**Hand-over note: bench-top paste filling machine**

I visited a honey packer who also makes sauces and creams. They fill jars by ladle and scales. Several similar small producers want the same thing: a single-nozzle machine that stands on a bench. We expect to sell 500 a year at a middle price. Buyers compare quotes, but they pay for easy washing.

**Filling**
- Doses from 100 to 900 ml. Trial doses are weighed, and the operator corrects by 5 ml without stopping work. Doses then repeat within 2%.
- Ten fills a minute at 900 ml with pourable sauce. Honey may go slower.
- Cold honey needs 0.18 MPa on the product, even when the air drops to 0.4 MPa.
- Both hands hold the jar, so each dose starts by foot. Continuous running is also wanted.
- Containers are up to 130 mm tall and 110 mm across. The narrowest neck is 12 mm inside. No dripping between doses.
- The hopper takes a 20-litre pail, 28 kg of honey, and the machine stands firm with it.

**Site**
- Bench space 1,250 x 450 mm and at most 750 mm high, not counting hose, plug and foot control.
- At most 35 kg empty, for two people to lift.
- Air at 0.4 to 0.6 MPa from a small compressor that delivers 80 litres of free air a minute. Mains 230 V.
- After a stop or a power cut, nothing may move until someone restarts it.

**Washing**
- Product and wash water reach 80 °C. Everything that touches food is fit for food contact.
- Hopper and nozzle come off daily without tools. The other food parts open with ordinary hand tools. The body is wiped, not hosed.
- Customers own hoppers and nozzles with 50.5 mm clamp flanges to ISO 2852. Ours must mate with them.

## Design

### Pressure against air

A piston in a barrel measures by volume whatever the thickness of the product, so I start there. Product pressure and air use pull against each other. Air is counted at 0.6 MPa (seven volumes of free air), ten full strokes a minute, with the two small cylinders included. Piston-ring drag is taken as 200 N, an estimate.

| Barrel x stroke, drive bore | Swept | Product pressure at 0.4 MPa air | Free air |
|---|---|---|---|
| 72 x 250, 50 mm | 1,018 ml | (785 − 200) / 4,072 = 0.14 MPa | 69 l/min |
| 72 x 250, 63 mm | 1,018 ml | 0.26 MPa | 110 l/min |
| 63 x 300, 50 mm | 935 ml | 0.19 MPa | 82 l/min |

The first falls 0.04 MPa short on cold honey at low air pressure. The second and third overrun the compressor at 0.6 MPa, and the third also makes the machine about 100 mm longer. I take the second, with the regulator locked at 0.4 MPa: ten 900 ml fills then take (689 + 701 ml in the drive + 86 ml) x 5 x 10 = 74 l/min. The drive pushes 3,117 mm² x 0.4 = 1,247 N, or 0.31 MPa in the product if nothing drags. That is the load case for the structure below.

### Lying down, with a driven valve

Drive and barrel together measure 724 mm. Upright, above a 130 mm jar, they would reach 854 mm, over the limit. Lying down, with the axis 215 mm above the bench, the spout ends at 153 mm and the hopper rim at 640 mm.

Two check valves would be cheaper than a driven valve, but the product has to move them, and stiff honey closes them late. I choose a three-way rotary valve. Its rotor has a T passage that joins hopper to barrel, then barrel to outlet. The 19.5 mm passages and 20 mm ports shut the hopper at 44.7° and open the outlet at 45.3°.

A 25 x 75 cylinder on a 53 mm crank gives the quarter turn. At the ends of the swing the lever is 37.5 mm, so at 0.4 MPa the weaker, pulling side gives 165 N x 37.5 mm = 6.2 Nm. Seal drag is estimated at 3.5 Nm.

### A rotor that pulls out for washing

Stainless running on stainless seizes. The rotor therefore turns in two ball bearings, with its hard-chromed plug 0.06 mm clear of the body. A straight bore would drag the rear O-ring across the ports at every wash. I step the bore from 52 to 40 mm, so the rotor comes out towards the crank and neither ring meets a port. Weep holes show a leaking ring before product reaches the bearing.

The PTFE piston hooks over the rod's head by a T-slot with 1 mm of float, so it centres itself in the barrel.

### Ending the dose

A hard stop would repeat better, but it takes 1,247 N at every dose and is hard to adjust while running. Instead, a handwheel and a Tr12 x 3 screw move a magnetic switch along the drive. One turn is 3 mm, or 12.2 ml. The switch covers the whole stroke.

### Carrying the push under a thin deck

The push acts 60 mm above the deck. A 10 mm stainless deck plate would weigh 16 kg, take the machine to about 39 kg and offer a second moment of only 20,000 mm⁴. A 2 mm folded base with a 3 mm channel under it, 86 x 50 mm, weighs far less. At its screw holes the channel has 126,000 mm⁴. The moment there is 1,247 N x 78 mm = 97 Nm, which gives 26 MPa in bending.

### A spout for narrow necks

The spout is 9 mm outside and 7 mm inside. A 25 x 20 cylinder presses a coned stem into a silicone washer with 491 mm² x 0.4 = 196 N. The narrow bore costs speed: honey of 10 Pa·s at 0.18 MPa runs at πpr⁴/8µL = 32 ml/s through 33 mm of it.

### Air and current

One 5/3 valve feeds all three cylinders. Throttles slow the drive while valve and stem move, but don't make it wait. Without current the 5/3 valve centres itself and vents every cylinder. Control is 24 V through two relays that hold themselves in, and the mains ends inside a guard.

### Pieces at 500 a year

Dies and moulds do not pay at this number.

| Pieces | Material | Process and what it asks |
|---|---|---|
| Base, panels, bench feet, spine, guard, rod cover, bracket, scale | 304 sheet | Laser, press brake; bend radius above thickness |
| Crank | 304 plate, 10 mm | Laser, ream, broach; through keyway |
| Drive plates, saddles, caps, pedestal | 6061-T6, anodised | Mill; flat blocks, one centre height |
| Barrel, valve body, ferrules, branch, nozzle body | 304 | Turn, TIG; butt welds ground smooth, barrel honed |
| Rotor | 316 | Turn, drill, grind, hard-chrome |
| Rod, stem, gland, valve covers, stem cover, tip | 304 | Turn; thread reliefs |
| Piston; carrier | PTFE; acetal | Turn, mill |
| Hopper | 304, 1.2 mm | Cone spun, drum rolled, rod rim welded on |

Bought: cylinders, air valve, filter-regulator, fittings, bearings, seals, clamps, lead screw, switches, relays, 24 V supply and pedal.

### Order of assembly

1. Weld and grind the base with its feet, barrel, valve body, nozzle body and hopper.
2. Fit controls, supply and guard to the base. Hang the spine with air valve and relays.
3. Build the drive between its plates with the dose setter, then bolt it down with the saddles.
4. Fit rod and piston, slide on the barrel, and fit the caps and the rod's cover.
5. Set the valve body against the barrel, bolt it down on its pedestal and close the clamp. Insert the rotor; add covers, crank and cylinder.
6. Clamp on nozzle and hopper. Connect, leak-test and weigh doses.

### Check against the brief

| Target | Verdict |
|---|---|
| 100 to 900 ml | Met: up to 1,018 ml; 100 ml is 24.6 mm of stroke, within the switch's travel |
| 5 ml correction | Met: 0.4 turn |
| Repeat within 2% | To be tested; at 100 ml this is 0.5 mm of stroke |
| Ten fills a minute | To be tested; if half of each 6 s cycle fills, 900 ml leaves the 7 mm spout at 7.8 m/s and may splash, so a wider tip and seat seal, with a stem to match, have to be drawn for wide necks |
| 80 l/min of air | To be measured: 74, plus about 4 for tubes, which leaves only 2 |
| 0.18 MPa at 0.4 MPa air | Met: (1,247 − 200) / 4,072 = 0.26; reached from 0.30 MPa at the drive |
| Foot start, continuous | Met: pedal and selector |
| Containers | Met: 153 mm under the spout, 112 mm from its axis to the base, 9 mm spout |
| No dripping | To be tested; 1.1 ml stays in the spout below the seat |
| 20-litre hopper | Met: 24.2 litres to the brim |
| Stands firm when full | Met for the weight, which acts 27 mm inside the base's front end; a shove is to be tested, but without feet 58 x 9.81 x 120 / 640 = 107 N sideways at the rim would tip it, so four feet bolt the base to the bench |
| Bench space and height | Met: 1,093 x 398 x 640 mm |
| 35 kg | To be weighed; estimate 30 kg, without the crank's cover and the other parts still to be added |
| No movement after a stop | To be tested; by the circuit, only the start button restarts it |
| 80 °C | To be tested; the piston grows about 0.5 mm in its 0.6 mm of clearance |
| Food contact | To be tested; certificates to be collected |
| Washing | Met: wing nuts and push-in tubes; keys and spanners for the rest |
| ISO 2852, 50.5 mm | Met: inlet and outlet have 50.5 mm flanges, with the gasket's groove on a 43.5 mm circle |
| Middle price | Not costed |

Weak spots:
- Only the throttles put valve before piston, so a badly set throttle spoils the dose. This stays open: the drive needs its own air valve, released by a switch at each end of the crank's swing.
- The dose scale is a guide; weighing sets the dose.
- The valve body is washed in place.
- With the air vented, nothing presses the stem shut, so a stop in mid-dose can drip. A nozzle cylinder with a closing spring has to be chosen before release.
- After a restart the piston first goes home.

### A shove, moving rods and a bare crank

Four 3 mm angles, welded outside the legs, take M8 bolts into the bench. The bolts go in the box.

Crank, piston rod and nozzle stem can crush a finger, so each needs a fixed cover that only a tool takes off. Over the piston rod lies a folded 2 mm hood. It rests on the first saddle and is screwed to the front plate, which is made equally high. Round the stem stands a 46 mm sleeve, which carries the nozzle cylinder and comes away with the nozzle. Notches at its foot show a leaking stem ring.

The rotor's edge can shear a finger too. It lies 65 mm below the hopper's cone and 51 mm behind the outlet's flange, within reach through the 20 mm ports. A grid in the hopper, and switches that stop the machine while hopper or nozzle is off, aren't in the model yet and must be added before release.

The crank's cover is **missed**. The hopper's clamp comes off over the crank, and the crank's rod end swings up to 281 mm above the bench, 5 mm higher than the clamp's underside. A cover has to be worked out that leaves the clamp free to open without tools and closes round the swinging cylinder and its tubes. The model that follows doesn't have it. It holds up release, and it shares just under 5 kg with the other parts still to be added.

design.py (build123d, millimetres) builds the pieces and their assembly, and ends with product, the parts list, where each made piece names the folder of its shop programs. Its other words: bodies: what moves as one, the first standing still; joins: how the copies of a body hold; joints: a tree, each at 0 in the pose drawn; holds_by: the pair that keeps a setting, or hand, or load; stops: copies that meet at the end of a range; loops: pins that close a linkage; couples: gears, screws, belts and cables; cables: drawn only; order: each copy with the way it comes from, and how far; show: about six seconds of the product at work; beside: lies by the product; carries: the load of its use; yearly: how many are made in a year; spec: the ratings, loads, sizes and flows of such a product. Part 1 of 3:

FILE: design.py
"""Benchtop pneumatic piston filler for pastes, 100 to 1000 ml, at rest: piston back, hopper open, nozzle shut."""
from math import asin, atan2, cos, degrees, hypot, radians, sin, sqrt, tan

from build123d import *


# Metric threads: pitch and clearance hole
PITCH = {3: 0.5, 4: 0.7, 5: 0.8, 6: 1, 8: 1.25, 10: 1.5, 12: 1.75}
CLEAR = {3: 3.4, 4: 4.5, 5: 5.5, 6: 6.6, 8: 9, 10: 11}
G14, G18 = 13.16, 9.73  # pipe threads G1/4 and G1/8

# Base
BASE_L, BASE_W, DECK, SHEET, BASE_BEND = 850, 240, 155, 2, 8
LEG, ARCH_H, ARCH_R = 192, 73, 25
BENCH_FEET_X, BENCH_FOOT, BENCH_HOLE_AT = (160, 690), (50, 32, 25), 20  # angles outside the legs, for M8 bolts: width, foot and height
UNDER, WALL_Y = DECK - SHEET, BASE_W / 2 - SHEET
CENTRE_H = 60  # piston axis over the deck
AXIS_Z = DECK + CENTRE_H
GROMMETS = [(x, -50) for x in (40, 64, 263, 288)]
TWIN_GROMMETS = [(668, -55), (645, 62)]
GROMMET_HOLE, TWIN_HOLE = (12, 8), (20, 15)  # hole and bore
EARTH_AT = (225, 85)
END_Y, END_Z = -70, 95  # air inlet and stop button
BUTTON_HOLE, INLET_HOLE, GLAND_HOLE = 22.3, 16.3, 12.3
STRIP_X, STRIP_Z, STRIP_PITCH, STRIP_POLES = 105, 84, 12, 6
SUPPLY_X, SUPPLY_Y = 47, 81  # 24 V supply under the deck, whose screws may enter 2 mm
SUPPLY_SCREWS = [(SUPPLY_X + s * 27.5, SUPPLY_Y) for s in (-1, 1)]
PANEL_Z, PEDAL_X, START_X, SELECTOR_X = 100, 670, 715, 785  # controls on the far wall
FILTER_X, FILTER_SCREWS, FILTER_TUBES = 555, 50, 130  # the filter-regulator hangs outside the far wall, with knob, gauge, bowl and drain free
MAINS_Y, MAINS_Z, MAINS_CUT = SUPPLY_Y, 90, (27.5, 47.5)  # cut-out for a fused IEC 60320 C14 inlet

# The spine, a channel under the deck, takes the pumping force back from the barrel to the drive; air valve and relays hang on its flanges
SPINE_X, SPINE_W, SPINE_H, SPINE_T, SPINE_BEND = (10, 840), 86, 50, 3, 4
SPINE_UNDER, SPINE_SCREW = UNDER - SPINE_T, (309, -26)
SPOOL_X, SPOOL_Z, SPOOL_HOLES = 750, 112, [(-11, -13), (11, -13)]
RELAYS_X, RELAY_Z, RELAY_HOLES = (140, 200), 124, 38

# Guard round the mains inlet and the supply, to the middle of its sheet
GUARD_X, GUARD_Y, GUARD_W, GUARD_Z = (1.5 * SHEET, 131), 52, 58, 59
GUARD_BEND, GUARD_FLANGE, GUARD_HOLE_AT, GUARD_SIDE = 2.5, 21, 14, (8, 126, 92)
GUARD_SCREWS = [(GUARD_X[1] + GUARD_HOLE_AT, MAINS_Y + s * 14) for s in (-1, 1)]
GUARD_FOOT, GUARD_EXIT = (MAINS_Y, GUARD_Z - GUARD_HOLE_AT), (70, 125)

# Drive
PLATE_T, PLATE_NEAR, PLATE_FAR, PLATE_TOP = 14, -44, 63, 45
FEET = (-24, 24)  # screws of the plates and saddles
DRIVE_X, DRIVE_L, DRIVE_CAP, DRIVE_E, DRIVE_SCREWS = 32, 343, 28, 75, 56.5
DRIVE_BORE, STROKE, DRIVE_COLLAR, DRIVE_ROD_OUT, DRIVE_THREAD = 63, 250, 38, 18, 10
PLATES_X = (DRIVE_X - PLATE_T, DRIVE_X + DRIVE_L)
FOOT_THREAD, SINK_D, SINK_DEPTH, COLLAR_SEAT = 16, 11, 6.5, DRIVE_COLLAR + 0.3
WHEEL_X, WHEEL_D, HOME_X, HOME_AT = -50, 58, 66, (-38, 10)  # handwheel and home switch

# Dose setting, behind the drive cylinder: the handwheel moves the switch that ends the forward stroke; the barrel is primed and emptied at full stroke
LEAD_AT, LEAD_D, LEAD_PITCH, LEAD_L = (51, -33), 12, 3, 425  # Tr12 x 3: 12 ml a turn
LEAD_BUSH, COLLAR_D, COLLAR_L, WASHER_T = 14, 22, 12, 2.5
WAVE, WAVE_GAP = (12.2, 18, 0.2, 0.8), 0.7  # the wave washer's bore, diameter, sheet and working height; its room
CARRIER_X, CARRIER_L, REED_AT, REED_D, REED_L = 185, 30, (39, 0), 6, 25
CARRIER_LIP, CARRIER_TOP, CARRIER_FILLET = -6, 12, 6
CARRIER_OUTLINE = [(41, -44), (70, -44), (70, CARRIER_LIP), (55, CARRIER_LIP), (55, CARRIER_TOP), (35, CARRIER_TOP), (35, -4)]
SLOT_AT, SLOT_W, SLOT_DEPTH = PLATE_FAR + SHEET / 2, 2.5, 5.5
SCALE_L, SCALE_H, SCALE_THREAD = DRIVE_L + 2 * PLATE_T, 22, 10
TICK_ZERO = PLATE_T + (DRIVE_L - STROKE + CARRIER_L) / 2  # the carrier's front edge with its switch over the piston at home
TICKS, TICK_W, TICK_DEPTH = 21, 0.3, 0.3  # a tick for each 50 ml

# Sanitary clamp faces to ISO 2852
SMALL_FLANGE, BIG_FLANGE, FLANGE_RIM, FLANGE_SLOPE = 50.5, 91, 2.85, tan(radians(20))
BEAD_CIRCLE = {SMALL_FLANGE: 43.5, BIG_FLANGE: 83.5}
BEAD_R, GASKET_GAP = 1.5, 1.6

# Barrel and piston
BARREL_X, BARREL_END, BARREL_D, BORE, FERRULE_L = 454, 756, 76.1, 72, 21.5
BARREL_L = BARREL_END - FERRULE_L - BARREL_X
SADDLES_X, SADDLE_W, SADDLE_TOP, SPLIT = (468, 702), 100, 45, 1
CAP_SCREWS, CAP_THREAD, CAP_SINK = (-44, 44), 13, (9, 6)
# The rod's cover lies with a tongue on the front plate and another on the first saddle, which are equally high
ROD_COVER_W, ROD_COVER_TONGUE, ROD_COVER_GAP, ROD_COVER_TOP, ROD_COVER_SCREWS = 100, 80, 2.5, AXIS_Z + SADDLE_TOP + SHEET, (-15, 15)
PISTON_X, PISTON_L, PISTON_D = 457, 47, BORE - 0.6  # the PTFE has room to grow to 90 C
PISTON_GROOVES, PISTON_GROOVE = (22.5, 39), (65, 5.2)  # O-rings 65 x 4, squeezed 12%
ROD_X, ROD_D, ROD_THREAD, ROD_RELIEF, ROD_FLATS = 378, 16, 27, 4, (13, 43)  # the flats: across, and where they end
# The piston's face is closed. It hooks over the rod's head by a T-slot in its back, and finds its own centre in the barrel
ROD_HEAD, ROD_HEAD_T, PISTON_LIP, PISTON_FLOAT = 30, 6, 9, 1
SLOT_NECK, T_SLOT = ROD_D + 2 * PISTON_FLOAT, (ROD_HEAD + 2 * PISTON_FLOAT, ROD_HEAD_T + 0.2)
ROD_L = PISTON_X + PISTON_LIP + T_SLOT[1] - ROD_X

# Rotary valve
VALVE_X, VALVE_D, VALVE_L, VALVE_FLAT = 823, 84, 96, 39
PORT_D, PORT_SEAT, PORT_FLAT, PASSAGE_D = 20, 36, 50, 19.5
NECKS, NECK_WALL = {0: 25, 90: 30, 180: 36}, 2  # outlet, inlet and barrel head, by their angle; each is butt-welded right through onto its flat
INLET_TOP, OUTLET_END = 283, 900
COVER_T, COVER_CIRCLE, COVER_THREAD = 6, 34, 12
PEDESTAL, PEDESTAL_SCREWS, PEDESTAL_THREAD = (40, 72, CENTRE_H - VALVE_FLAT), (-24, 24), 9
# The bore is stepped: with one cover off, the rotor pulls out toward the crank with its rings and bearings on, and neither ring meets a port
BEARING, TAIL_BEARING = (25, 52, 15), (17, 40, 12)  # 6205 and 6203, tight on the rotor and sliding in their H7 bores
VALVE_BORE, TAIL_BORE, BORE_STEP = BEARING[1], TAIL_BEARING[1], -18.4
BEARING_END, END_FLOAT, JOURNAL_TIGHT = 47, 0.1, 0.01
PLUG_D, PLUG, TAIL_D, TAIL_END = VALVE_BORE - 0.12, (-18, 25), TAIL_BORE - 0.2, -28.5
ROTOR_GROOVE, TAIL_GROOVE = (45.8, 4.6, 20.5), (33.8, 4.6, -24)  # root, width and place for O-rings 45 x 3.5 and 33 x 3.5, squeezed 11%
WEEP_D, WEEP_ANGLE, WEEPS = 4, 240, (28.5, -31.5)  # what passes a ring drips out before it reaches the bearing
WEEP_RELIEF_D, WEEP_RAMP = 53, 1.3  # the front weep opens into a relief, so that the rotor's ring passes clear of its edge
SHAFT_D, SHAFT_THREAD, CRANK_AT, CRANK_BORE, DIMPLE = 24, 15, 65, 16, (2.5, 1, 58)  # the timing dimple looks up while the hopper is open
KEY_W, KEY_L, KEYWAY_FLOOR, KEYWAY_TOP = 5, 12, 5, 10.3  # DIN 6885

# Valve linkage: the cylinder's stroke is the chord of a quarter turn
LINK_STROKE, LINK_Y, PIVOT_X, PIVOT_Z = 75, -84, 534, 195
CRANK_R, CRANK_T, CRANK_HUB, CRANK_TIP, CRANK_WAIST = LINK_STROKE / sqrt(2), 10, 20, 12, 30
SPAN = hypot(VALVE_X - PIVOT_X, AXIS_Z - PIVOT_Z)
LINK_TILT = degrees(atan2(AXIS_Z - PIVOT_Z, VALVE_X - PIVOT_X) + asin(LINK_STROKE / 2 / SPAN))
LINK_L = sqrt(SPAN**2 - (LINK_STROKE / 2) ** 2) + LINK_STROKE / 2
CRANK_ANGLE = LINK_TILT + 45
KEY_ANGLE, CRANK_PIN = CRANK_ANGLE + 90, (0, -CRANK_R)  # rotor and crank are drawn with their key along x
SHAFT_END = CRANK_AT + CRANK_T - 0.5
LINK_CAPS, LINK_CAP, LINK_D, EYE_W, ROD_END_L = (14, 146), 20, 33, 16, 43
BRACKET_T, BRACKET_BEND, BRACKET_W, BRACKET_FOOT, EAR_R, EAR_KNEE = 3, 4, 41, 40, 12, 10
BRACKET_Y = LINK_Y - EYE_W / 2 - BRACKET_T
BRACKET_SCREWS, PIVOT_HOLE = [(-19, 27), (2, 27)], 6.2

# Hopper
HOPPER_R, HOPPER_T, HOPPER_TOP, DRUM_H, RIM_D = 192, 1.2, 638, 132, 5
THROAT_D, THROAT_NECK, THROAT_L = 35.6, 40, 21.4  # bore of a 1.5 inch ISO 2852 ferrule
CONE_Z = INLET_TOP + GASKET_GAP + THROAT_L
CONE_H, CONE_FLAT, CONE_SKIRT, CONE_FILLET = HOPPER_TOP - DRUM_H - CONE_Z, 22, 4, 4

# Nozzle, with heights from the piston axis
NOZZLE_X, NOZZLE_D, NOZZLE_BORE, NOZZLE_FLANGE, NOZZLE_FLANGE_T = 962, 28, 18, 46, 8
NOZZLE_TOP, NOZZLE_SHOULDER, NOZZLE_END, TIP_THREAD, TIP_PITCH, TIP_RELIEF = 39, -19, -29, 24, 1.5, 3
BRANCH_D, BRANCH_BORE, SIDE_HOLE = 22, 18, 16
BRANCH_X = OUTLET_END + GASKET_GAP
TIP_FLOOR, TIP_H, TIP_L, SPOUT_D, SPOUT_BORE = 13.4, 16, 43, 9, 7
SEAT_D, SEAT_T, SEAT_POCKET = 22, 4, (22.2, 2.4)  # a pocket in the tip centres the seat seal
GLAND_T, GLAND_SPIGOT, GLAND_BORE, GLAND_GROOVE_W = 6, 10, 10.5, 2.65
GLAND_OUTER, GLAND_INNER = (14.7, -5), (13.3, 2)  # root and height of the grooves for O-rings 14 x 2 and 10 x 2
STEM_COVER, STEM_COVER_L, DRAIN_D, POSTS = (41.2, 46), 35, 5, [(-13, -13), (13, 13)]  # the cover stands round the two long screws
STEM_D, STEM_L, STEM_THREAD, STEM_RELIEF, LIFT = 10, 78.5, 16, 2, 20
STEM_OUT, STEM_CONE, STEM_FLATS = 1.5, 2.5, (8, 5)  # shut, its cone stands out of the body and enters the seal; the flats stay above the stem ring
LIFTER_E, LIFTER_L, LIFTER_PORTS = 39.5, 59, (6, 53)  # ISO 21287
LIFTER_Z = AXIS_Z + NOZZLE_TOP + GLAND_T + STEM_COVER_L
STEM_NUT_Z = LIFTER_Z - LIFT - 6

UP = (Align.CENTER, Align.CENTER, Align.MIN)


# Features that many pieces share
def turned(*profile, mode=Mode.ADD):
    """Revolves a profile of (radius, z) about z."""
    with BuildSketch(Plane.XZ) as section:
        Polygon(*profile, align=None)
    revolve(section.sketch, Axis.Z, mode=mode)


def rod(d, start, end, mode=Mode.ADD):
    with Locations((0, 0, min(start, end))):
        Cylinder(d / 2, abs(end - start), align=UP, mode=mode)


def hole(d, start, end):
    rod(d, start, end, Mode.SUBTRACT)


def hexagon(across, start, end, mode=Mode.ADD):
    with BuildSketch() as section:
        RegularPolygon(across / 2, 6, major_radius=False)
    add(Solid.extrude(section.face(), (0, 0, end - start)).moved(Pos(0, 0, start)), mode=mode)


def core_depth(d, depth):
    return depth + 1.6 * PITCH[d]


def tapped(d, depth):
    """A blind thread, down from z = 0, with its core hole."""
    hole(d, 0, -depth)
    hole(d - PITCH[d], 0, -core_depth(d, depth))


def groove(root, width, z):
    turned((root / 2, z - width / 2), (root, z - width / 2), (root, z + width / 2), (root / 2, z + width / 2), mode=Mode.SUBTRACT)


def flats(across, start, end):
    """Two spanner flats, square to y."""
    with Locations(*[(0, s * across, start) for s in (-1, 1)]):
        Box(2 * across, across, end - start, align=UP, mode=Mode.SUBTRACT)


def polar(r, angle):
    return r * cos(radians(angle)), r * sin(radians(angle))


def facing(point, way):
    return Plane(point, z_dir=way).location


# Base
FOOT_SCREWS = [(x + PLATE_T / 2, y) for x in PLATES_X + SADDLES_X for y in FEET] + [(VALVE_X, y) for y in PEDESTAL_SCREWS]
BRACKET_HOLES = [(PIVOT_X + x, BRACKET_Y + y) for x, y in BRACKET_SCREWS]
# Holes in the top as (d, x, y), and in the near and the far side as (d, x, z)
SPINE_HOLES = ([(CLEAR[6], *p) for p in FOOT_SCREWS + [SPINE_SCREW]],
               [(CLEAR[3], x + s * RELAY_HOLES / 2, RELAY_Z) for x in RELAYS_X for s in (-1, 1)],
               [(CLEAR[4], SPOOL_X + x, SPOOL_Z - y) for x, y in SPOOL_HOLES])
BASE_HOLES = (SPINE_HOLES[0] + [(d, *p) for d, places in ((CLEAR[6], BRACKET_HOLES + [EARTH_AT]), (CLEAR[4], GUARD_SCREWS), (CLEAR[3], SUPPLY_SCREWS),
                                                          (GROMMET_HOLE[0], GROMMETS), (TWIN_HOLE[0], TWIN_GROMMETS)) for p in places],
              [(CLEAR[4], STRIP_X + s * 2 * STRIP_PITCH, STRIP_Z) for s in (-1, 1)],
              [(d, FILTER_X + s * apart / 2, PANEL_Z) for d, apart in ((CLEAR[5], FILTER_SCREWS), (GROMMET_HOLE[0], FILTER_TUBES)) for s in (-1, 1)]
              + [(GLAND_HOLE, PEDAL_X, PANEL_Z), (BUTTON_HOLE, START_X, PANEL_Z), (BUTTON_HOLE, SELECTOR_X, PANEL_Z)])


def round_shouldered(width, low, high, radius):
    with BuildSketch() as section:
        with Locations((0, low)):
            Rectangle(width, high - low, align=(Align.CENTER, Align.MIN))
        fillet(section.vertices().group_by(Axis.Y)[-1], radius)
    return section.sketch


def base_inside():
    return round_shouldered(2 * WALL_Y, 0, UNDER, BASE_BEND)


def make_channel(start, end, width, low, high, thickness, bend, holes):
    top, near, far = holes
    with BuildPart() as channel:
        with BuildSketch(Plane.YZ.offset(start)):
            add(round_shouldered(width, low, high, bend + thickness))
            add(round_shouldered(width - 2 * thickness, low, high - thickness, bend), mode=Mode.SUBTRACT)
        extrude(amount=end - start)
        for d, x, y in top:
            with Locations((x, y, high)):
                hole(d, 0, -thickness)
        for side, places in ((-1, near), (1, far)):
            for d, x, z in places:
                with Locations(facing((x, side * width / 2, z), (0, side, 0))):
                    hole(d, 0, -thickness)
    return channel.part


def make_base():
    with BuildPart() as base:
        add(make_channel(0, BASE_L, BASE_W, 0, DECK, SHEET, BASE_BEND, BASE_HOLES))
        with BuildSketch(Plane.XZ), Locations((BASE_L / 2, 0)):
            RectangleRounded(BASE_L - 2 * LEG, 2 * ARCH_H, ARCH_R)
        extrude(amount=BASE_W, both=True, mode=Mode.SUBTRACT)
    return base.part


def make_spine():
    return make_channel(*SPINE_X, SPINE_W, UNDER - SPINE_H, UNDER, SPINE_T, SPINE_BEND, SPINE_HOLES)


def make_inlet_panel():
    with BuildPart() as panel:
        with BuildSketch():
            add(base_inside())
            with Locations((END_Y, END_Z)):
                Circle(INLET_HOLE / 2, mode=Mode.SUBTRACT)
            with Locations((MAINS_Y, MAINS_Z)):
                RectangleRounded(*MAINS_CUT, 1, mode=Mode.SUBTRACT)
            with Locations(GUARD_FOOT):
                Circle(CLEAR[4] / 2, mode=Mode.SUBTRACT)
        extrude(amount=SHEET)
    return panel.part


def make_stop_panel():
    with BuildPart() as panel:
        with BuildSketch():
            add(base_inside())
            with Locations((END_Y, END_Z)):
                Circle(BUTTON_HOLE / 2, mode=Mode.SUBTRACT)
        extrude(amount=SHEET)
    return panel.part


def folded(*corners):
    with BuildSketch() as section:
        with BuildLine():
            FilletPolyline(*corners, radius=GUARD_BEND + SHEET / 2)
        trace(line_width=SHEET)
    return section.sketch


def make_guard():
    (near, far), (start, end, height), top, side = GUARD_X, GUARD_SIDE, UNDER - SHEET / 2, GUARD_Y - GUARD_BEND - SHEET / 2
    steps = folded((near, GUARD_Z - GUARD_FLANGE), (near, GUARD_Z), (far, GUARD_Z), (far, top), (far + GUARD_FLANGE, top))
    wall = folded((GUARD_Y + SHEET, GUARD_Z), (side, GUARD_Z), (side, GUARD_Z + height))
    with BuildPart() as guard:
        extrude(Plane.XZ.offset(-GUARD_Y) * steps, GUARD_W, dir=(0, 1, 0))
        extrude(Plane.YZ.offset(start) * wall, end - start, dir=(1, 0, 0))
        with Locations(facing((near, *GUARD_FOOT), (1, 0, 0)), *[(x, y, top) for x, y in GUARD_SCREWS]):
            Hole(CLEAR[4] / 2, SHEET)
        with Locations(facing((far, *GUARD_EXIT), (1, 0, 0))):
            Hole(GROMMET_HOLE[0] / 2, SHEET)
    return guard.part


# Uprights, drawn across the piston axis
def plate_outline():
    with BuildSketch() as outline, Locations((PLATE_NEAR, -CENTRE_H)):
        Rectangle(PLATE_FAR - PLATE_NEAR, CENTRE_H + PLATE_TOP, align=Align.MIN)
    return outline.sketch


def make_drive_plate(front):
    with BuildPart() as plate:
        extrude(plate_outline(), PLATE_T)
        if front:
            hole(COLLAR_SEAT, 0, PLATE_T)
            with Locations(*[facing((y, PLATE_TOP, PLATE_T / 2), (0, 1, 0)) for y in ROD_COVER_SCREWS]):
                tapped(4, SCALE_THREAD)
        outside = PLATE_T if front else 0
        with GridLocations(DRIVE_SCREWS, DRIVE_SCREWS, 2, 2):
            hole(CLEAR[6], 0, PLATE_T)
            hole(SINK_D, outside - SINK_DEPTH, outside + SINK_DEPTH)
        with Locations(LEAD_AT):
            hole(LEAD_BUSH, 0, PLATE_T)
        with Locations(*[facing((x, -CENTRE_H, PLATE_T / 2), (0, -1, 0)) for x in FEET]):
            tapped(6, FOOT_THREAD)
        with Locations(facing((PLATE_FAR, 0, PLATE_T / 2), (1, 0, 0))):
            tapped(4, SCALE_THREAD)
    return plate.part


def make_front_plate():
    return make_drive_plate(True)


def make_rear_plate():
    return make_drive_plate(False)


def saddle_outline(low, high):
    with BuildSketch() as outline:
        with Locations((0, (low + high) / 2)):
            Rectangle(SADDLE_W, high - low)
        Circle(BARREL_D / 2, mode=Mode.SUBTRACT)
    return outline.sketch


def make_saddle():
    with BuildPart() as saddle:
        extrude(saddle_outline(-CENTRE_H, -SPLIT / 2), PLATE_T)
        with Locations(*[facing((x, -CENTRE_H, PLATE_T / 2), (0, -1, 0)) for x in FEET]):
            tapped(6, FOOT_THREAD)
        with Locations(*[facing((x, -SPLIT / 2, PLATE_T / 2), (0, 1, 0)) for x in CAP_SCREWS]):
            tapped(5, CAP_THREAD)
    return saddle.part


def make_saddle_cap():
    with BuildPart() as cap:
        extrude(saddle_outline(SPLIT / 2, SADDLE_TOP), PLATE_T)
        with Locations(*[facing((x, SADDLE_TOP, PLATE_T / 2), (0, 1, 0)) for x in CAP_SCREWS]):
            CounterBoreHole(CLEAR[5] / 2, CAP_SINK[0] / 2, CAP_SINK[1], SADDLE_TOP)
    return cap.part

def make_rod_cover():
    start, end = PLATES_X[1], SADDLES_X[0] + PLATE_T
    screws = [(CLEAR[4], start + PLATE_T / 2, y) for y in ROD_COVER_SCREWS]
    with BuildPart() as cover:
        add(make_channel(start, end, ROD_COVER_W, DECK + 1, ROD_COVER_TOP, SHEET, GUARD_BEND, (screws, [], [])))
        for low, high in ((start, start + PLATE_T + ROD_COVER_GAP), (SADDLES_X[0] - ROD_COVER_GAP, end)):
            with Locations(*[((low + high) / 2, s * ROD_COVER_W / 2, DECK) for s in (-1, 1)]):
                Box(high - low, ROD_COVER_W - ROD_COVER_TONGUE, ROD_COVER_TOP - DECK + 1, align=UP, mode=Mode.SUBTRACT)
    return cover.part


def carrier_outline():
    with BuildSketch() as outline:
        Polygon(*CARRIER_OUTLINE, align=None)
        fillet(outline.vertices().sort_by_distance((*CARRIER_OUTLINE[3], 0))[0], CARRIER_FILLET)
    return outline.sketch


def make_carrier():
    with BuildPart() as carrier:
        with BuildSketch():
            add(carrier_outline())
            with Locations((SLOT_AT, CARRIER_LIP)):
                Rectangle(SLOT_W, 2 * SLOT_DEPTH, mode=Mode.SUBTRACT)  # straddles the scale
            with Locations(LEAD_AT):
                Circle(LEAD_D / 2, mode=Mode.SUBTRACT)  # Tr12 x 3
            with Locations(REED_AT):
                Circle(REED_D / 2, mode=Mode.SUBTRACT)
        extrude(amount=CARRIER_L)
        with Locations(facing((*REED_AT, CARRIER_L / 2), (0, 1, 0))):
            hole(4, 0, CARRIER_TOP)  # M4
    return carrier.part


def scale_ticks():
    """Place and length of each tick, up from the carrier's lip."""
    step = 50e3 / (3.1416 * BORE**2 / 4)
    return [(TICK_ZERO + i * step, 7 if i % 2 else 12) for i in range(TICKS)]


def make_scale():
    with BuildPart() as scale:
        with BuildSketch():
            with Locations((SCALE_L / 2, 0)):
                RectangleRounded(SCALE_L, SCALE_H, 2)
                with GridLocations(SCALE_L - PLATE_T, 0, 2, 1):
                    Circle(CLEAR[4] / 2, mode=Mode.SUBTRACT)
        extrude(amount=SHEET)
        with BuildSketch(Plane.XY.offset(SHEET)):
            for x, length in scale_ticks():
                with Locations((x, -CARRIER_LIP - length / 2)):
                    Rectangle(TICK_W, length)
        extrude(amount=-TICK_DEPTH, mode=Mode.SUBTRACT)
    return scale.part


# Ferrules: the clamp face lies on z = 0; each is (outside, inside) as (radius, z)
def ferrule_shape(flange, neck, length, mouth, bore, taper=0):
    slope_end = max(neck / 2, flange / 2 - 9.5)
    back = FLANGE_RIM + (flange / 2 - slope_end) * FLANGE_SLOPE
    outside = [(flange / 2, 0), (flange / 2, FLANGE_RIM), (slope_end, back), (neck / 2, back), (neck / 2, length)]
    inside = [(mouth / 2, 0), (bore / 2, taper), (bore / 2, length)]
    return list(dict.fromkeys(outside)), list(dict.fromkeys(inside))


HEAD_X = BARREL_END + GASKET_GAP
NECK_BORES = {angle: neck - 2 * NECK_WALL for angle, neck in NECKS.items()}

BARREL_FERRULE = ferrule_shape(BIG_FLANGE, BARREL_D, FERRULE_L, BORE, BORE)  # butt-welded to the barrel and honed with it
BARREL_HEAD = ferrule_shape(BIG_FLANGE, NECKS[180], VALVE_X - PORT_SEAT - HEAD_X, BORE, NECK_BORES[180], 3)
INLET_FERRULE = ferrule_shape(SMALL_FLANGE, NECKS[90], INLET_TOP - AXIS_Z - PORT_SEAT, THROAT_D, NECK_BORES[90], 4)
OUTLET_FERRULE = ferrule_shape(SMALL_FLANGE, NECKS[0], OUTLET_END - VALVE_X - PORT_SEAT, PORT_D + 2, NECK_BORES[0], 4)
HOPPER_FERRULE = ferrule_shape(SMALL_FLANGE, THROAT_NECK, THROAT_L, THROAT_D, THROAT_D)
BRANCH = ferrule_shape(SMALL_FLANGE, BRANCH_D, NOZZLE_X - BRANCH_X - 8, PORT_D + 2, BRANCH_BORE, 6)


def make_ferrule(shape):
    outside, inside = shape
    with BuildPart() as ferrule:
        turned(*outside, *inside[::-1])
        Torus(BEAD_CIRCLE[2 * outside[0][0]] / 2, BEAD_R, mode=Mode.SUBTRACT)  # takes the gasket's bead
    return ferrule.part


def make_branch():
    with BuildPart() as branch:
        add(make_ferrule(BRANCH))
        with Locations(facing((0, 0, NOZZLE_X - BRANCH_X), (1, 0, 0))):
            Hole(NOZZLE_D / 2, BRANCH_D)  # coped to the nozzle body
    return branch.part


# Barrel and piston. For washing, the clamp, the rod's cover and the caps come off, the rod is unscrewed by its flats, and barrel, piston and rod lift out together
BARREL_MOUTH = [(BORE / 2 + 1, 0), (BORE / 2, 3.5)]  # leads the rings in
PISTON_OUTSIDE = [(PISTON_D / 2 - 1, 0), (PISTON_D / 2, 1), (PISTON_D / 2, PISTON_L - 1), (PISTON_D / 2 - 1, PISTON_L)]
ROD_OUTSIDE = [(4.8, 0), (6, 1.2), (6, ROD_THREAD + ROD_RELIEF), (ROD_D / 2, ROD_THREAD + ROD_RELIEF), (ROD_D / 2, ROD_L - ROD_HEAD_T),
               (ROD_HEAD / 2, ROD_L - ROD_HEAD_T), (ROD_HEAD / 2, ROD_L - 0.5), (ROD_HEAD / 2 - 0.5, ROD_L)]
ROD_RELIEF_D = 9.4


def make_barrel():
    with BuildPart() as barrel:
        turned(*BARREL_MOUTH, (BORE / 2, BARREL_L), (BARREL_D / 2, BARREL_L), (BARREL_D / 2, 0))
    return barrel.part


def make_piston():
    with BuildPart() as piston:
        turned((0, 0), *PISTON_OUTSIDE, (0, PISTON_L))
        for z in PISTON_GROOVES:
            groove(*PISTON_GROOVE, z)
        for (width, height), z in (((SLOT_NECK, PISTON_LIP), 0), (T_SLOT, PISTON_LIP)):
            with BuildSketch(Plane.XY.offset(z)), Locations((0, -PISTON_D / 2)):
                SlotCenterToCenter(PISTON_D, width, rotation=90)
            extrude(amount=height, mode=Mode.SUBTRACT)
    return piston.part


def make_piston_rod():
    with BuildPart() as piston_rod:
        turned((0, 0), *ROD_OUTSIDE, (0, ROD_L))  # M12 at z = 0
        groove(ROD_RELIEF_D, ROD_RELIEF, ROD_THREAD + ROD_RELIEF / 2)
        flats(ROD_FLATS[0], ROD_THREAD, ROD_FLATS[1])
    return piston_rod.part


# Rotary valve: z is the rotor's axis and points at the crank
HALF = VALVE_L / 2
BEARING_AT, TAIL_BEARING_AT = BEARING_END - BEARING[2], TAIL_BEARING[2] - BEARING_END
VALVE_OUTSIDE = [(VALVE_D / 2 - 0.5, -HALF), (VALVE_D / 2, 0.5 - HALF), (VALVE_D / 2, HALF - 0.5), (VALVE_D / 2 - 0.5, HALF)]
VALVE_INSIDE = [(TAIL_BORE / 2 + 0.3, -HALF), (TAIL_BORE / 2, 0.8 - HALF), (TAIL_BORE / 2, BORE_STEP - 2), (TAIL_BORE / 2 + 0.7, BORE_STEP),
                (VALVE_BORE / 2, BORE_STEP), (VALVE_BORE / 2, HALF - 2), (VALVE_BORE / 2 + 0.7, HALF)]  # with a lead-in for each ring
WEEP_RELIEF = [(VALVE_BORE / 2, BEARING_AT), (WEEP_RELIEF_D / 2, BEARING_AT - WEEP_RAMP), (WEEP_RELIEF_D / 2, PLUG[1] + WEEP_RAMP), (VALVE_BORE / 2, PLUG[1])]
COVER_SCREWS = [polar(COVER_CIRCLE, a) for a in (90, 210, 330)]
COVER_SPIGOT, COVER_BORE = HALF - BEARING_END - END_FLOAT, SHAFT_D + 1


def cover_shape(bore):
    """Outside and recess of a cover, whose spigot holds the bearing's outer ring."""
    outside = [(bore / 2 - 0.1, -COVER_SPIGOT), (bore / 2 - 0.1, 0), (VALVE_D / 2, 0), (VALVE_D / 2, COVER_T - 1), (VALVE_D / 2 - 1, COVER_T)]
    return outside, bore - 6


def rotor_ends(stock=0):
    """From the plug out to the tail, and out to the crank; stock lies on the radii that are ground."""
    plug, tail, journal = (d / 2 + stock for d in (PLUG_D, TAIL_BEARING[0] + JOURNAL_TIGHT, BEARING[0] + JOURNAL_TIGHT))
    seat = CRANK_BORE / 2 - 0.01
    return ([(plug, PLUG[0]), (TAIL_D / 2, PLUG[0]), (TAIL_D / 2, TAIL_END + 0.5), (TAIL_D / 2 - 0.5, TAIL_END), (11, TAIL_END), (11, TAIL_BEARING_AT),
             (tail, TAIL_BEARING_AT), (tail, 1 - BEARING_END), (TAIL_BEARING[0] / 2 - 0.4, -BEARING_END)],
            [(plug, PLUG[1] - 0.5), (PLUG_D / 2 - 0.5, PLUG[1]), (15.5, PLUG[1]), (15.5, BEARING_AT), (journal, BEARING_AT), (journal, BEARING_END - 0.5),
             (SHAFT_D / 2, BEARING_END + 1), (SHAFT_D / 2, CRANK_AT), (seat, CRANK_AT), (seat, SHAFT_END - 0.5), (seat - 0.5, SHAFT_END)])


def radial(d, angle, z=0):
    """A place on the diameter d, looking outward."""
    return facing((*polar(d / 2, angle), z), (*polar(1, angle), 0))


def make_valve_body():
    with BuildPart() as body:
        turned(*VALVE_OUTSIDE, *VALVE_INSIDE[::-1])
        turned(*WEEP_RELIEF, mode=Mode.SUBTRACT)
        with Locations((0, -VALVE_D / 2, 0)):
            Box(VALVE_D, VALVE_D - 2 * VALVE_FLAT, VALVE_L, mode=Mode.SUBTRACT)
        for angle, mouth in NECK_BORES.items():
            with Locations(Rot(0, 0, angle) * Rot(0, 90, 0) * Pos(0, 0, PORT_SEAT)):
                Box(PORT_FLAT, VALVE_D, VALVE_D, align=UP, mode=Mode.SUBTRACT)
                CounterSinkHole(PORT_D / 2, mouth / 2, PORT_SEAT, 90)  # flush with the neck's bore
        with Locations(*[radial(VALVE_D, WEEP_ANGLE, z) for z in WEEPS]):
            hole(WEEP_D, 0, -VALVE_D / 2)
        with Locations(*[facing((x, y, s * HALF), (0, 0, s)) for x, y in COVER_SCREWS for s in (-1, 1)]):
            tapped(5, COVER_THREAD)
        with Locations(*[facing((0, -VALVE_FLAT, z), (0, -1, 0)) for z in PEDESTAL_SCREWS]):
            tapped(6, PEDESTAL_THREAD)
    return body.part


ROTOR_UP = 90 - KEY_ANGLE
PASSAGES = [(ROTOR_UP, PLUG_D + 2), (ROTOR_UP + 90, PLUG_D / 2)]  # angle and depth of the T passage's cross-bore and branch


def keyway_outline():
    """Seen from +x: across the shaft and along it; open at the shaft's end."""
    with BuildSketch() as outline, Locations((0, SHAFT_END)):
        SlotCenterToCenter(2 * KEY_L, KEY_W, rotation=90)
    return outline.sketch


def make_rotor():
    tail, front = rotor_ends()
    with BuildPart() as rotor:
        turned((0, -BEARING_END), *tail[::-1], *front, (0, SHAFT_END))
        groove(*ROTOR_GROOVE)
        groove(*TAIL_GROOVE)
        for angle, depth in PASSAGES:
            with Locations(radial(PLUG_D, angle)):
                hole(PASSAGE_D, 1, -depth)
        with Locations(radial(SHAFT_D, ROTOR_UP, DIMPLE[2])):
            hole(DIMPLE[0], 1, -DIMPLE[1])
        extrude(Plane.YZ.offset(KEYWAY_FLOOR) * keyway_outline(), SHAFT_D, dir=(1, 0, 0), mode=Mode.SUBTRACT)
        with Locations((0, 0, SHAFT_END)):
            tapped(6, SHAFT_THREAD)
    return rotor.part


def make_cover(bore, opening):
    outside, recess = cover_shape(bore)
    with BuildPart() as cover:
        turned((opening / 2, 0), (recess / 2, 0), (recess / 2, -COVER_SPIGOT), *outside, (opening / 2, COVER_T))
        with Locations(*COVER_SCREWS):
            Hole(CLEAR[5] / 2, COVER_T)
    return cover.part


def make_valve_cover():
    return make_cover(VALVE_BORE, COVER_BORE)


def make_tail_cover():
    return make_cover(TAIL_BORE, 0)


def make_pedestal():
    with BuildPart() as pedestal:
        Box(*PEDESTAL, align=UP)
        with Locations(*[(0, y) for y in PEDESTAL_SCREWS]):
            Hole(CLEAR[6] / 2, PEDESTAL[2])
    return pedestal.part


def crank_outline():
    with BuildSketch() as outline:
        with BuildLine():
            CenterArc((0, 0), CRANK_HUB, 90, 180)
            CenterArc((CRANK_R, 0), CRANK_TIP, -70, 140)
            for s in (-1, 1):
                tip = (CRANK_R + CRANK_TIP * cos(radians(70)), s * CRANK_TIP * sin(radians(70)))
                Polyline((0, s * CRANK_HUB), (CRANK_WAIST, s * CRANK_HUB), tip)
        make_face()
    return outline.sketch.rotate(Axis.Z, -90)


def make_crank():
    with BuildPart() as crank:
        extrude(crank_outline(), CRANK_T, dir=(0, 0, 1))
        Hole(CRANK_BORE / 2, CRANK_T)
        Box(KEYWAY_TOP, KEY_W, CRANK_T, align=(Align.MIN, Align.CENTER, Align.MIN), mode=Mode.SUBTRACT)
        with Locations(radial(2 * CRANK_HUB, 0, CRANK_T / 2)):
            hole(5, 1, KEYWAY_TOP - CRANK_HUB)  # M5, over the key
        with Locations(CRANK_PIN):
            Hole(10 / 2, CRANK_T)  # M10
    return crank.part


def ear_outline(low):
    """The bracket's upright, from height low to the round top; the pivot is over x = 0."""
    height = PIVOT_Z - DECK
    with BuildSketch() as ear:
        with BuildLine():
            arc = CenterArc((0, height), EAR_R, 0, 150)
            Polyline(arc @ 1, (EAR_R - BRACKET_W, EAR_KNEE), (EAR_R - BRACKET_W, low), (EAR_R, low), arc @ 0)
        make_face()
    return ear.sketch


def make_bracket():
    with BuildPart() as bracket:
        with BuildSketch(Plane.YZ.offset(EAR_R)) as section:
            Polygon((0, 0), (BRACKET_FOOT, 0), (BRACKET_FOOT, BRACKET_T), (BRACKET_T, BRACKET_T), (BRACKET_T, CENTRE_H), (0, CENTRE_H), align=None)
            fillet(section.vertices().sort_by_distance((BRACKET_T, BRACKET_T, 0))[0], BRACKET_BEND)
            fillet(section.vertices().sort_by_distance((0, 0, 0))[0], BRACKET_BEND + BRACKET_T)
        extrude(amount=BRACKET_W, dir=(-1, 0, 0))
        extrude(Plane.XZ * ear_outline(0), BRACKET_FOOT, dir=(0, 1, 0), mode=Mode.INTERSECT)
        with Locations(facing((0, 0, PIVOT_Z - DECK), (0, -1, 0))):
            Hole(PIVOT_HOLE / 2, BRACKET_T)
        with Locations(*BRACKET_SCREWS):
            Hole(CLEAR[6] / 2, BRACKET_T)
    return bracket.part


def make_bench_foot():
    """Stands against the base's wall at y = 0 and reaches out along y."""
    width, reach, height = BENCH_FOOT
    with BuildPart() as foot:
        with BuildSketch(Plane.YZ) as section:
            Polygon((0, 0), (reach, 0), (reach, BRACKET_T), (BRACKET_T, BRACKET_T), (BRACKET_T, height), (0, height), align=None)
            fillet(section.vertices().sort_by_distance((BRACKET_T, BRACKET_T, 0))[0], BRACKET_BEND)
            fillet(section.vertices().sort_by_distance((0, 0, 0))[0], BRACKET_BEND + BRACKET_T)
        extrude(amount=width / 2, both=True)
        with Locations((0, BENCH_HOLE_AT)):
            Hole(CLEAR[8] / 2, BRACKET_T)
    return foot.part


# Hopper
def cone_inside():
    with BuildLine() as inside:
        FilletPolyline((THROAT_D / 2, HOPPER_T), (CONE_FLAT, HOPPER_T), (HOPPER_R, CONE_H - CONE_SKIRT), (HOPPER_R, CONE_H), radius=CONE_FILLET)
    return inside.wire()


def make_hopper_cone():
    with BuildPart() as cone:
        with BuildSketch(Plane.XZ):
            with BuildLine():
                add(cone_inside())
                offset(amount=HOPPER_T, side=Side.RIGHT)
            make_face()
        revolve(axis=Axis.Z)
    return cone.part


def make_hopper_drum():
    with BuildPart() as drum:
        rod(2 * (HOPPER_R + HOPPER_T), 0, DRUM_H)
        hole(2 * HOPPER_R, 0, DRUM_H)
    return drum.part


RIM_R = HOPPER_R + HOPPER_T + RIM_D / 2


def make_hopper_rim():
    with BuildPart() as rim:
        Torus(RIM_R, RIM_D / 2)
    return rim.part


# Nozzle
NOZZLE_OUTSIDE = [(TIP_THREAD / 2 - 1, NOZZLE_END), (TIP_THREAD / 2, NOZZLE_END + 1), (TIP_THREAD / 2, NOZZLE_SHOULDER),
                  (NOZZLE_D / 2, NOZZLE_SHOULDER), (NOZZLE_D / 2, NOZZLE_TOP - NOZZLE_FLANGE_T),
                  (NOZZLE_FLANGE / 2, NOZZLE_TOP - NOZZLE_FLANGE_T), (NOZZLE_FLANGE / 2, NOZZLE_TOP)]
NOZZLE_INSIDE = [(NOZZLE_BORE / 2, NOZZLE_END), (NOZZLE_BORE / 2, NOZZLE_TOP - 1.6), (NOZZLE_BORE / 2 + 0.6, NOZZLE_TOP)]
NOZZLE_RELIEF_D, TIP_RELIEF_D, TIP_RELIEF_W = TIP_THREAD - 2.4, TIP_THREAD + 0.4, 3
TIP_THREAD_L = TIP_FLOOR - SEAT_POCKET[1] - TIP_RELIEF_W
TIP_OUTSIDE = [(SPOUT_D / 2, -TIP_L), (SPOUT_D / 2, -TIP_H), (NOZZLE_D / 2 - 2, -TIP_H), (NOZZLE_D / 2, 2 - TIP_H), (NOZZLE_D / 2, 0)]
GLAND_OUTSIDE = [(NOZZLE_BORE / 2 - 0.6, -GLAND_SPIGOT), (NOZZLE_BORE / 2 - 0.1, 1 - GLAND_SPIGOT), (NOZZLE_BORE / 2 - 0.1, 0),
                 (NOZZLE_FLANGE / 2, 0), (NOZZLE_FLANGE / 2, GLAND_T)]
STEM_OUTSIDE = [(STEM_D / 2 - STEM_CONE, 0), (STEM_D / 2, STEM_CONE), (STEM_D / 2, STEM_L - 1), (STEM_D / 2 - 0.4, STEM_L), (3, STEM_L),
                (3, STEM_L + STEM_THREAD - 0.7), (2.3, STEM_L + STEM_THREAD)]
STEM_RELIEF_D = 4.5


def make_nozzle_body():
    with BuildPart() as body:
        turned(*NOZZLE_OUTSIDE, *NOZZLE_INSIDE[::-1])
        groove(NOZZLE_RELIEF_D, TIP_RELIEF, NOZZLE_SHOULDER - TIP_RELIEF / 2)
        with Locations(Rot(0, -90, 0)):
            hole(SIDE_HOLE, 0, NOZZLE_D)
        with Locations(*POSTS):
            hole(4, NOZZLE_TOP - NOZZLE_FLANGE_T, NOZZLE_TOP)  # M4
    return body.part


def make_nozzle_tip():
    with BuildPart() as tip:
        turned((SPOUT_BORE / 2, -TIP_L), *TIP_OUTSIDE, (SPOUT_BORE / 2, 0))
        hole(SEAT_POCKET[0], -TIP_FLOOR, 0)
        hole(TIP_THREAD, -TIP_THREAD_L, 0)
        hole(TIP_RELIEF_D, -TIP_THREAD_L - TIP_RELIEF_W, -TIP_THREAD_L)
    return tip.part

def make_gland():
    with BuildPart() as gland:
        turned((GLAND_BORE / 2, -GLAND_SPIGOT), *GLAND_OUTSIDE, (GLAND_BORE / 2, GLAND_T))
        groove(GLAND_OUTER[0], GLAND_GROOVE_W, GLAND_OUTER[1])
        hole(GLAND_INNER[0], GLAND_INNER[1] - GLAND_GROOVE_W / 2, GLAND_INNER[1] + GLAND_GROOVE_W / 2)
        with Locations(*POSTS):
            Hole(CLEAR[4] / 2, GLAND_T)
    return gland.part


def make_stem():
    with BuildPart() as stem:
        turned((0, 0), *STEM_OUTSIDE, (0, STEM_L + STEM_THREAD))  # M6 at the top
        groove(STEM_RELIEF_D, STEM_RELIEF, STEM_L + STEM_RELIEF / 2)
        flats(STEM_FLATS[0], STEM_L - STEM_FLATS[1], STEM_L)
    return stem.part


def make_stem_cover():
    with BuildPart() as cover:
        add(make_ring(*STEM_COVER, STEM_COVER_L))
        with Locations(*[radial(STEM_COVER[1], a) for a in (0, 180)]):
            hole(DRAIN_D, 1, -6)  # notches that show a leaking stem ring
    return cover.part


# Standard parts
def make_ring(bore, d, height):
    with BuildPart() as ring:
        rod(d, 0, height)
        if bore:
            hole(bore, 0, height)
    return ring.part


def make_o_ring(bore, cord):
    with BuildPart() as ring:
        Torus((bore + cord) / 2, cord / 2)
    return ring.part


def make_bearing_ring(size, outer):
    bore, d, width = size
    split_d = bore + 0.32 * (d - bore)
    with BuildPart() as ring:
        add(make_ring(split_d + 0.2, d, width) if outer else make_ring(bore, split_d, width))
        with Locations((0, 0, width / 2)):
            Torus(split_d / 2 + 1.5, width / 5 + (0 if outer else 0.02), mode=Mode.ADD if outer else Mode.SUBTRACT)
    return ring.part


def make_lead_bush():
    with BuildPart() as bush:
        rod(LEAD_BUSH, -PLATE_T, 0)
        rod(20, 0, 1)
        hole(LEAD_D + 0.1, -PLATE_T, 1)
    return bush.part


def make_collar():
    with BuildPart() as collar:
        add(make_ring(LEAD_D, COLLAR_D, COLLAR_L))
        with Locations(radial(COLLAR_D, 90, COLLAR_L / 2)):
            hole(6, 0, -COLLAR_D / 2)
    return collar.part


def make_wave_washer():
    bore, d, sheet, height = WAVE
    rims = [Edge.make_spline([(*polar(r, a), (height - sheet) / 2 * (1 + cos(radians(3 * a)))) for a in range(0, 360, 10)], periodic=True) for r in (bore / 2, d / 2)]
    with BuildPart() as washer:
        extrude(Face.make_surface_from_curves(*rims), sheet, dir=(0, 0, 1))
    return washer.part


def make_key():
    with BuildPart() as key:
        Box(KEY_W, KEY_W, KEY_L, align=(Align.MIN, Align.CENTER, Align.MAX))
    return key.part


def make_screw(d, length):
    head, key = {3: (5.5, 2.5), 4: (7, 3), 5: (8.5, 4), 6: (10, 5), 8: (13, 6), 10: (16, 8)}[d]
    with BuildPart() as screw:
        turned((0, -length), (d / 2 - 0.5, -length), (d / 2, 0.5 - length), (d / 2, 0), (head / 2, 0), (head / 2, 0.9 * d), (head / 2 - 0.1 * d, d), (0, d))
        hexagon(key, 0.45 * d, d, Mode.SUBTRACT)
    return screw.part


def make_nut(d, across, height):
    with BuildPart() as nut:
        hexagon(across, 0, height)
        hole(d, 0, height)
    return nut.part


def make_lock_nut():
    with BuildPart() as nut:
        hexagon(10, 0, 5.2)
        turned((0, 5.2), (4.7, 5.2), (4, 7), (0, 7))
        hole(6, 0, 7)
    return nut.part


def make_set_screw(d, length):
    with BuildPart() as screw:
        turned((0, 0), (d / 2, 0), (d / 2, 0.5 - length), (d / 2 - 0.5, -length), (0, -length))
        hexagon(d / 2, -2.3, 0, Mode.SUBTRACT)
    return screw.part


def make_shoulder_screw():
    with BuildPart() as screw:
        rod(13, 0, 5.5)
        rod(7.96, 0, -EYE_W)
        rod(6, -EYE_W, -EYE_W - 11)
        hexagon(4, 2.5, 5.5, Mode.SUBTRACT)
    return screw.part


def make_grommet(size, bore):
    with BuildPart() as grommet:
        rod(size + 4, 0, 2)
        fillet(grommet.edges().group_by(Axis.Z)[-1], 1)
        turned((0, 0), (size / 2, 0), (size / 2, -SHEET), (size / 2 + 0.8, -SHEET), (size / 2 - 0.5, -SHEET - 2), (0, -SHEET - 2))
        hole(bore, -SHEET - 2, 2)
    return grommet.part


def make_gasket(flange, bore):
    with BuildPart() as gasket:
        rod(flange, -1, 1)
        hole(bore, -1, 1)
        with Locations((0, 0, -GASKET_GAP / 2), (0, 0, GASKET_GAP / 2)):
            Torus(BEAD_CIRCLE[flange] / 2, BEAD_R - 0.1)
    return gasket.part

def make_clamp_half(flange, side):
    """One jaw of a hinged sanitary clamp: hinge at -y, swing bolt at +y; the +x jaw carries the wing nut."""
    r, rim = flange / 2, FLANGE_RIM + GASKET_GAP / 2
    inner, root = rim + 4.25 * FLANGE_SLOPE, rim - FLANGE_SLOPE
    with BuildPart() as half:
        turned((r - 4.25, inner), (r - 4.25, 8), (r + 2, 8), (r + 5, 5), (r + 5, -5), (r + 2, -8), (r - 4.25, -8),
               (r - 4.25, -inner), (r + 1, -root), (r + 1, root))
        with Locations((0, r + 13)):
            Box(22, 20, 13)
        with Locations((0, -r - 6)):
            Cylinder(5, 14)
        with Locations(facing((0, r + 16, 0), (side, 0, 0))):
            rod(6 if side > 0 else 10, 0, 40 if side > 0 else 14)
            if side > 0:
                rod(12, 11, 32)
        if side > 0:
            with BuildSketch(Plane.XZ.offset(-r - 16)), Locations((31, 0)):
                Ellipse(10, 15)
            extrude(amount=2.5, both=True)
        split(bisect_by=Plane.YZ, keep=Keep.TOP if side > 0 else Keep.BOTTOM)
    return half.part


# Air cylinders
def drive_section():
    with BuildSketch() as section:
        Circle(DRIVE_BORE / 2 + 3)
        for angle in (45, -45):
            SlotCenterToCenter(DRIVE_SCREWS * sqrt(2), 12, rotation=angle)
    return section.sketch


def make_drive_barrel():
    with BuildPart() as barrel:
        extrude(Pos(0, 0, DRIVE_CAP) * drive_section(), DRIVE_L - 2 * DRIVE_CAP)
        hole(DRIVE_BORE, 0, DRIVE_L)
    return barrel.part


def make_drive_cap(front):
    """The mounting face lies on z = 0, the barrel joins at -z."""
    with BuildPart() as cap:
        with BuildSketch():
            RectangleRounded(DRIVE_E, DRIVE_E, 2)
        extrude(amount=-DRIVE_CAP)
        with GridLocations(DRIVE_SCREWS, DRIVE_SCREWS, 2, 2):
            hole(6, 0, -DRIVE_THREAD)
        with Locations(facing((0, DRIVE_E / 2, -DRIVE_CAP / 2), (0, 1, 0))):
            hole(G14, 0, -10)
        if front:
            rod(DRIVE_COLLAR, 0, 15)
            hole(20.2, 15, -DRIVE_CAP)
    return cap.part


def make_drive_rod():
    with BuildPart() as ram:
        rod(DRIVE_BORE - 0.2, DRIVE_CAP, DRIVE_L - DRIVE_CAP - STROKE)
        rod(20, DRIVE_CAP, DRIVE_L + DRIVE_ROD_OUT)
        hole(12, DRIVE_L + DRIVE_ROD_OUT, DRIVE_L + DRIVE_ROD_OUT - 20)
        flats(17, DRIVE_L + DRIVE_ROD_OUT - 10, DRIVE_L + DRIVE_ROD_OUT)
    return ram.part


LINK_PORTS = [z + LINK_CAP / 2 for z in LINK_CAPS]
LINK_FRONT = LINK_CAPS[1] + LINK_CAP
LINK_THREAD = (LINK_L - ROD_END_L - 7, LINK_L - ROD_END_L + 15)


def make_link_body():
    """The pivot runs along x through the origin, the rod points to +z, the ports to +y."""
    with BuildPart() as body:
        for z in LINK_CAPS:
            rod(LINK_D, z, z + LINK_CAP)
        chamfer(body.edges().filter_by(GeomType.CIRCLE), 1)
        with Locations(Rot(0, 0, 90)):
            flats(LINK_D - 3, LINK_CAPS[0], LINK_FRONT)
        rod(28, LINK_CAPS[0], LINK_FRONT)
        rod(22, LINK_FRONT, LINK_FRONT + 20)
        with BuildSketch(Plane.YZ), Locations((0, 5)):
            SlotOverall(34, 22, rotation=90)
        extrude(amount=EYE_W / 2 - 0.1, both=True)
        with Locations(Rot(0, 90, 0)):
            Hole(4, EYE_W)
        hole(25, LINK_CAPS[0] + LINK_CAP, LINK_CAPS[1])
        hole(10.2, LINK_CAPS[1], LINK_FRONT + 20)
        with Locations(*[facing((0, LINK_D / 2 - 1.5, z), (0, 1, 0)) for z in LINK_PORTS]):
            hole(16, 0, 2)
            hole(G18, 0, -7)
    return body.part


def make_link_rod():
    with BuildPart() as link:
        rod(24.8, LINK_CAPS[0] + LINK_CAP + LINK_STROKE, LINK_CAPS[1])
        rod(10, LINK_CAPS[1], LINK_THREAD[1])
    return link.part


def make_rod_end():
    with BuildPart() as eye:
        Cylinder(13, 10.5, rotation=(0, 90, 0))
        fillet(eye.edges().filter_by(GeomType.CIRCLE), 1.5)
        turned((0, -ROD_END_L), (7.5, -ROD_END_L), (7.5, -20), (5, -11), (0, -11))
        hexagon(17, -ROD_END_L, 6.5 - ROD_END_L)
        hole(10, -ROD_END_L, 20 - ROD_END_L)
        Sphere(9.55, mode=Mode.SUBTRACT)
    return eye.part


def make_rod_end_ball():
    with BuildPart() as ball:
        Sphere(9.52)
        Box(20, 20, 14, mode=Mode.INTERSECT)
        Hole(5, 7)
    return ball.part


def make_lifter_body():
    with BuildPart() as body:
        with BuildSketch():
            RectangleRounded(LIFTER_E, LIFTER_E, 4)
            with Locations((-LIFTER_E / 2, 0), (LIFTER_E / 2, 0)):
                Rectangle(6, 5, mode=Mode.SUBTRACT)  # sensor grooves
        extrude(amount=LIFTER_L)
        hole(24, LIFTER_L - 1.5, LIFTER_L)
        hole(10.2, 0, 8)
        hole(25, 8, LIFTER_L - 8)
        with Locations((0, 0, LIFTER_L)), GridLocations(26, 26, 2, 2):
            CounterBoreHole(2.1, 4, 6, LIFTER_L)
        with Locations(*[facing((0, -LIFTER_E / 2, z), (0, -1, 0)) for z in LIFTER_PORTS]):
            hole(5, 0, -4.5)
    return body.part


def make_lifter_rod():
    with BuildPart() as lifter:
        rod(24.8, 8, LIFTER_L - 8 - LIFT)
        rod(10, -LIFT - 6, 8)
        hole(6, -LIFT - 6, 6 - LIFT)
        flats(8, -LIFT - 6, -LIFT - 1)
    return lifter.part


# Air fittings: each seats on z = 0 with its thread below
def make_fitting(thread, tube):
    with BuildPart() as fitting:
        rod(thread, -6, 0)
        hexagon(tube + 7, 0, 5)
        rod(tube + 6, 5, 12)
        hole(tube, 2, 12)
        hole(4, -6, 2)
    return fitting.part


def make_elbow_stud(thread, across, top, knob=False):
    with BuildPart() as stud:
        rod(thread, -min(7, 0.8 * thread), 0)
        hexagon(across, 0, 3)
        rod(across - 4, 3, top)
        if knob:
            hexagon(12, top, top + 4)
            rod(4, top + 4, top + 8)
            rod(10, top + 8, top + 14)
    return stud.part


def make_elbow_body(across, top, tube, outlets=1):
    step = (top - 3) / outlets
    with BuildPart() as body:
        rod(across + 1, 3, top)
        for i in range(outlets):
            with Locations(facing((0, 0, 3 + (i + 0.5) * step), (1, 0, 0))):
                rod(tube + 5, 0, tube + 12)
                hole(6 if i else tube, across / 2 + 1, tube + 12)
        hole(across - 4, 3, top)
    return body.part


def make_elbow(thread, across, top, tube, outlets=1):
    with BuildPart() as elbow:
        add([make_elbow_stud(thread, across, top), make_elbow_body(across, top, tube, outlets)])
    return elbow.part


def make_silencer():
    with BuildPart() as silencer:
        rod(G18, -6, 0)
        hexagon(12, 0, 4)
        turned((0, 4), (5, 4), (3.5, 20), (0, 20))
    return silencer.part
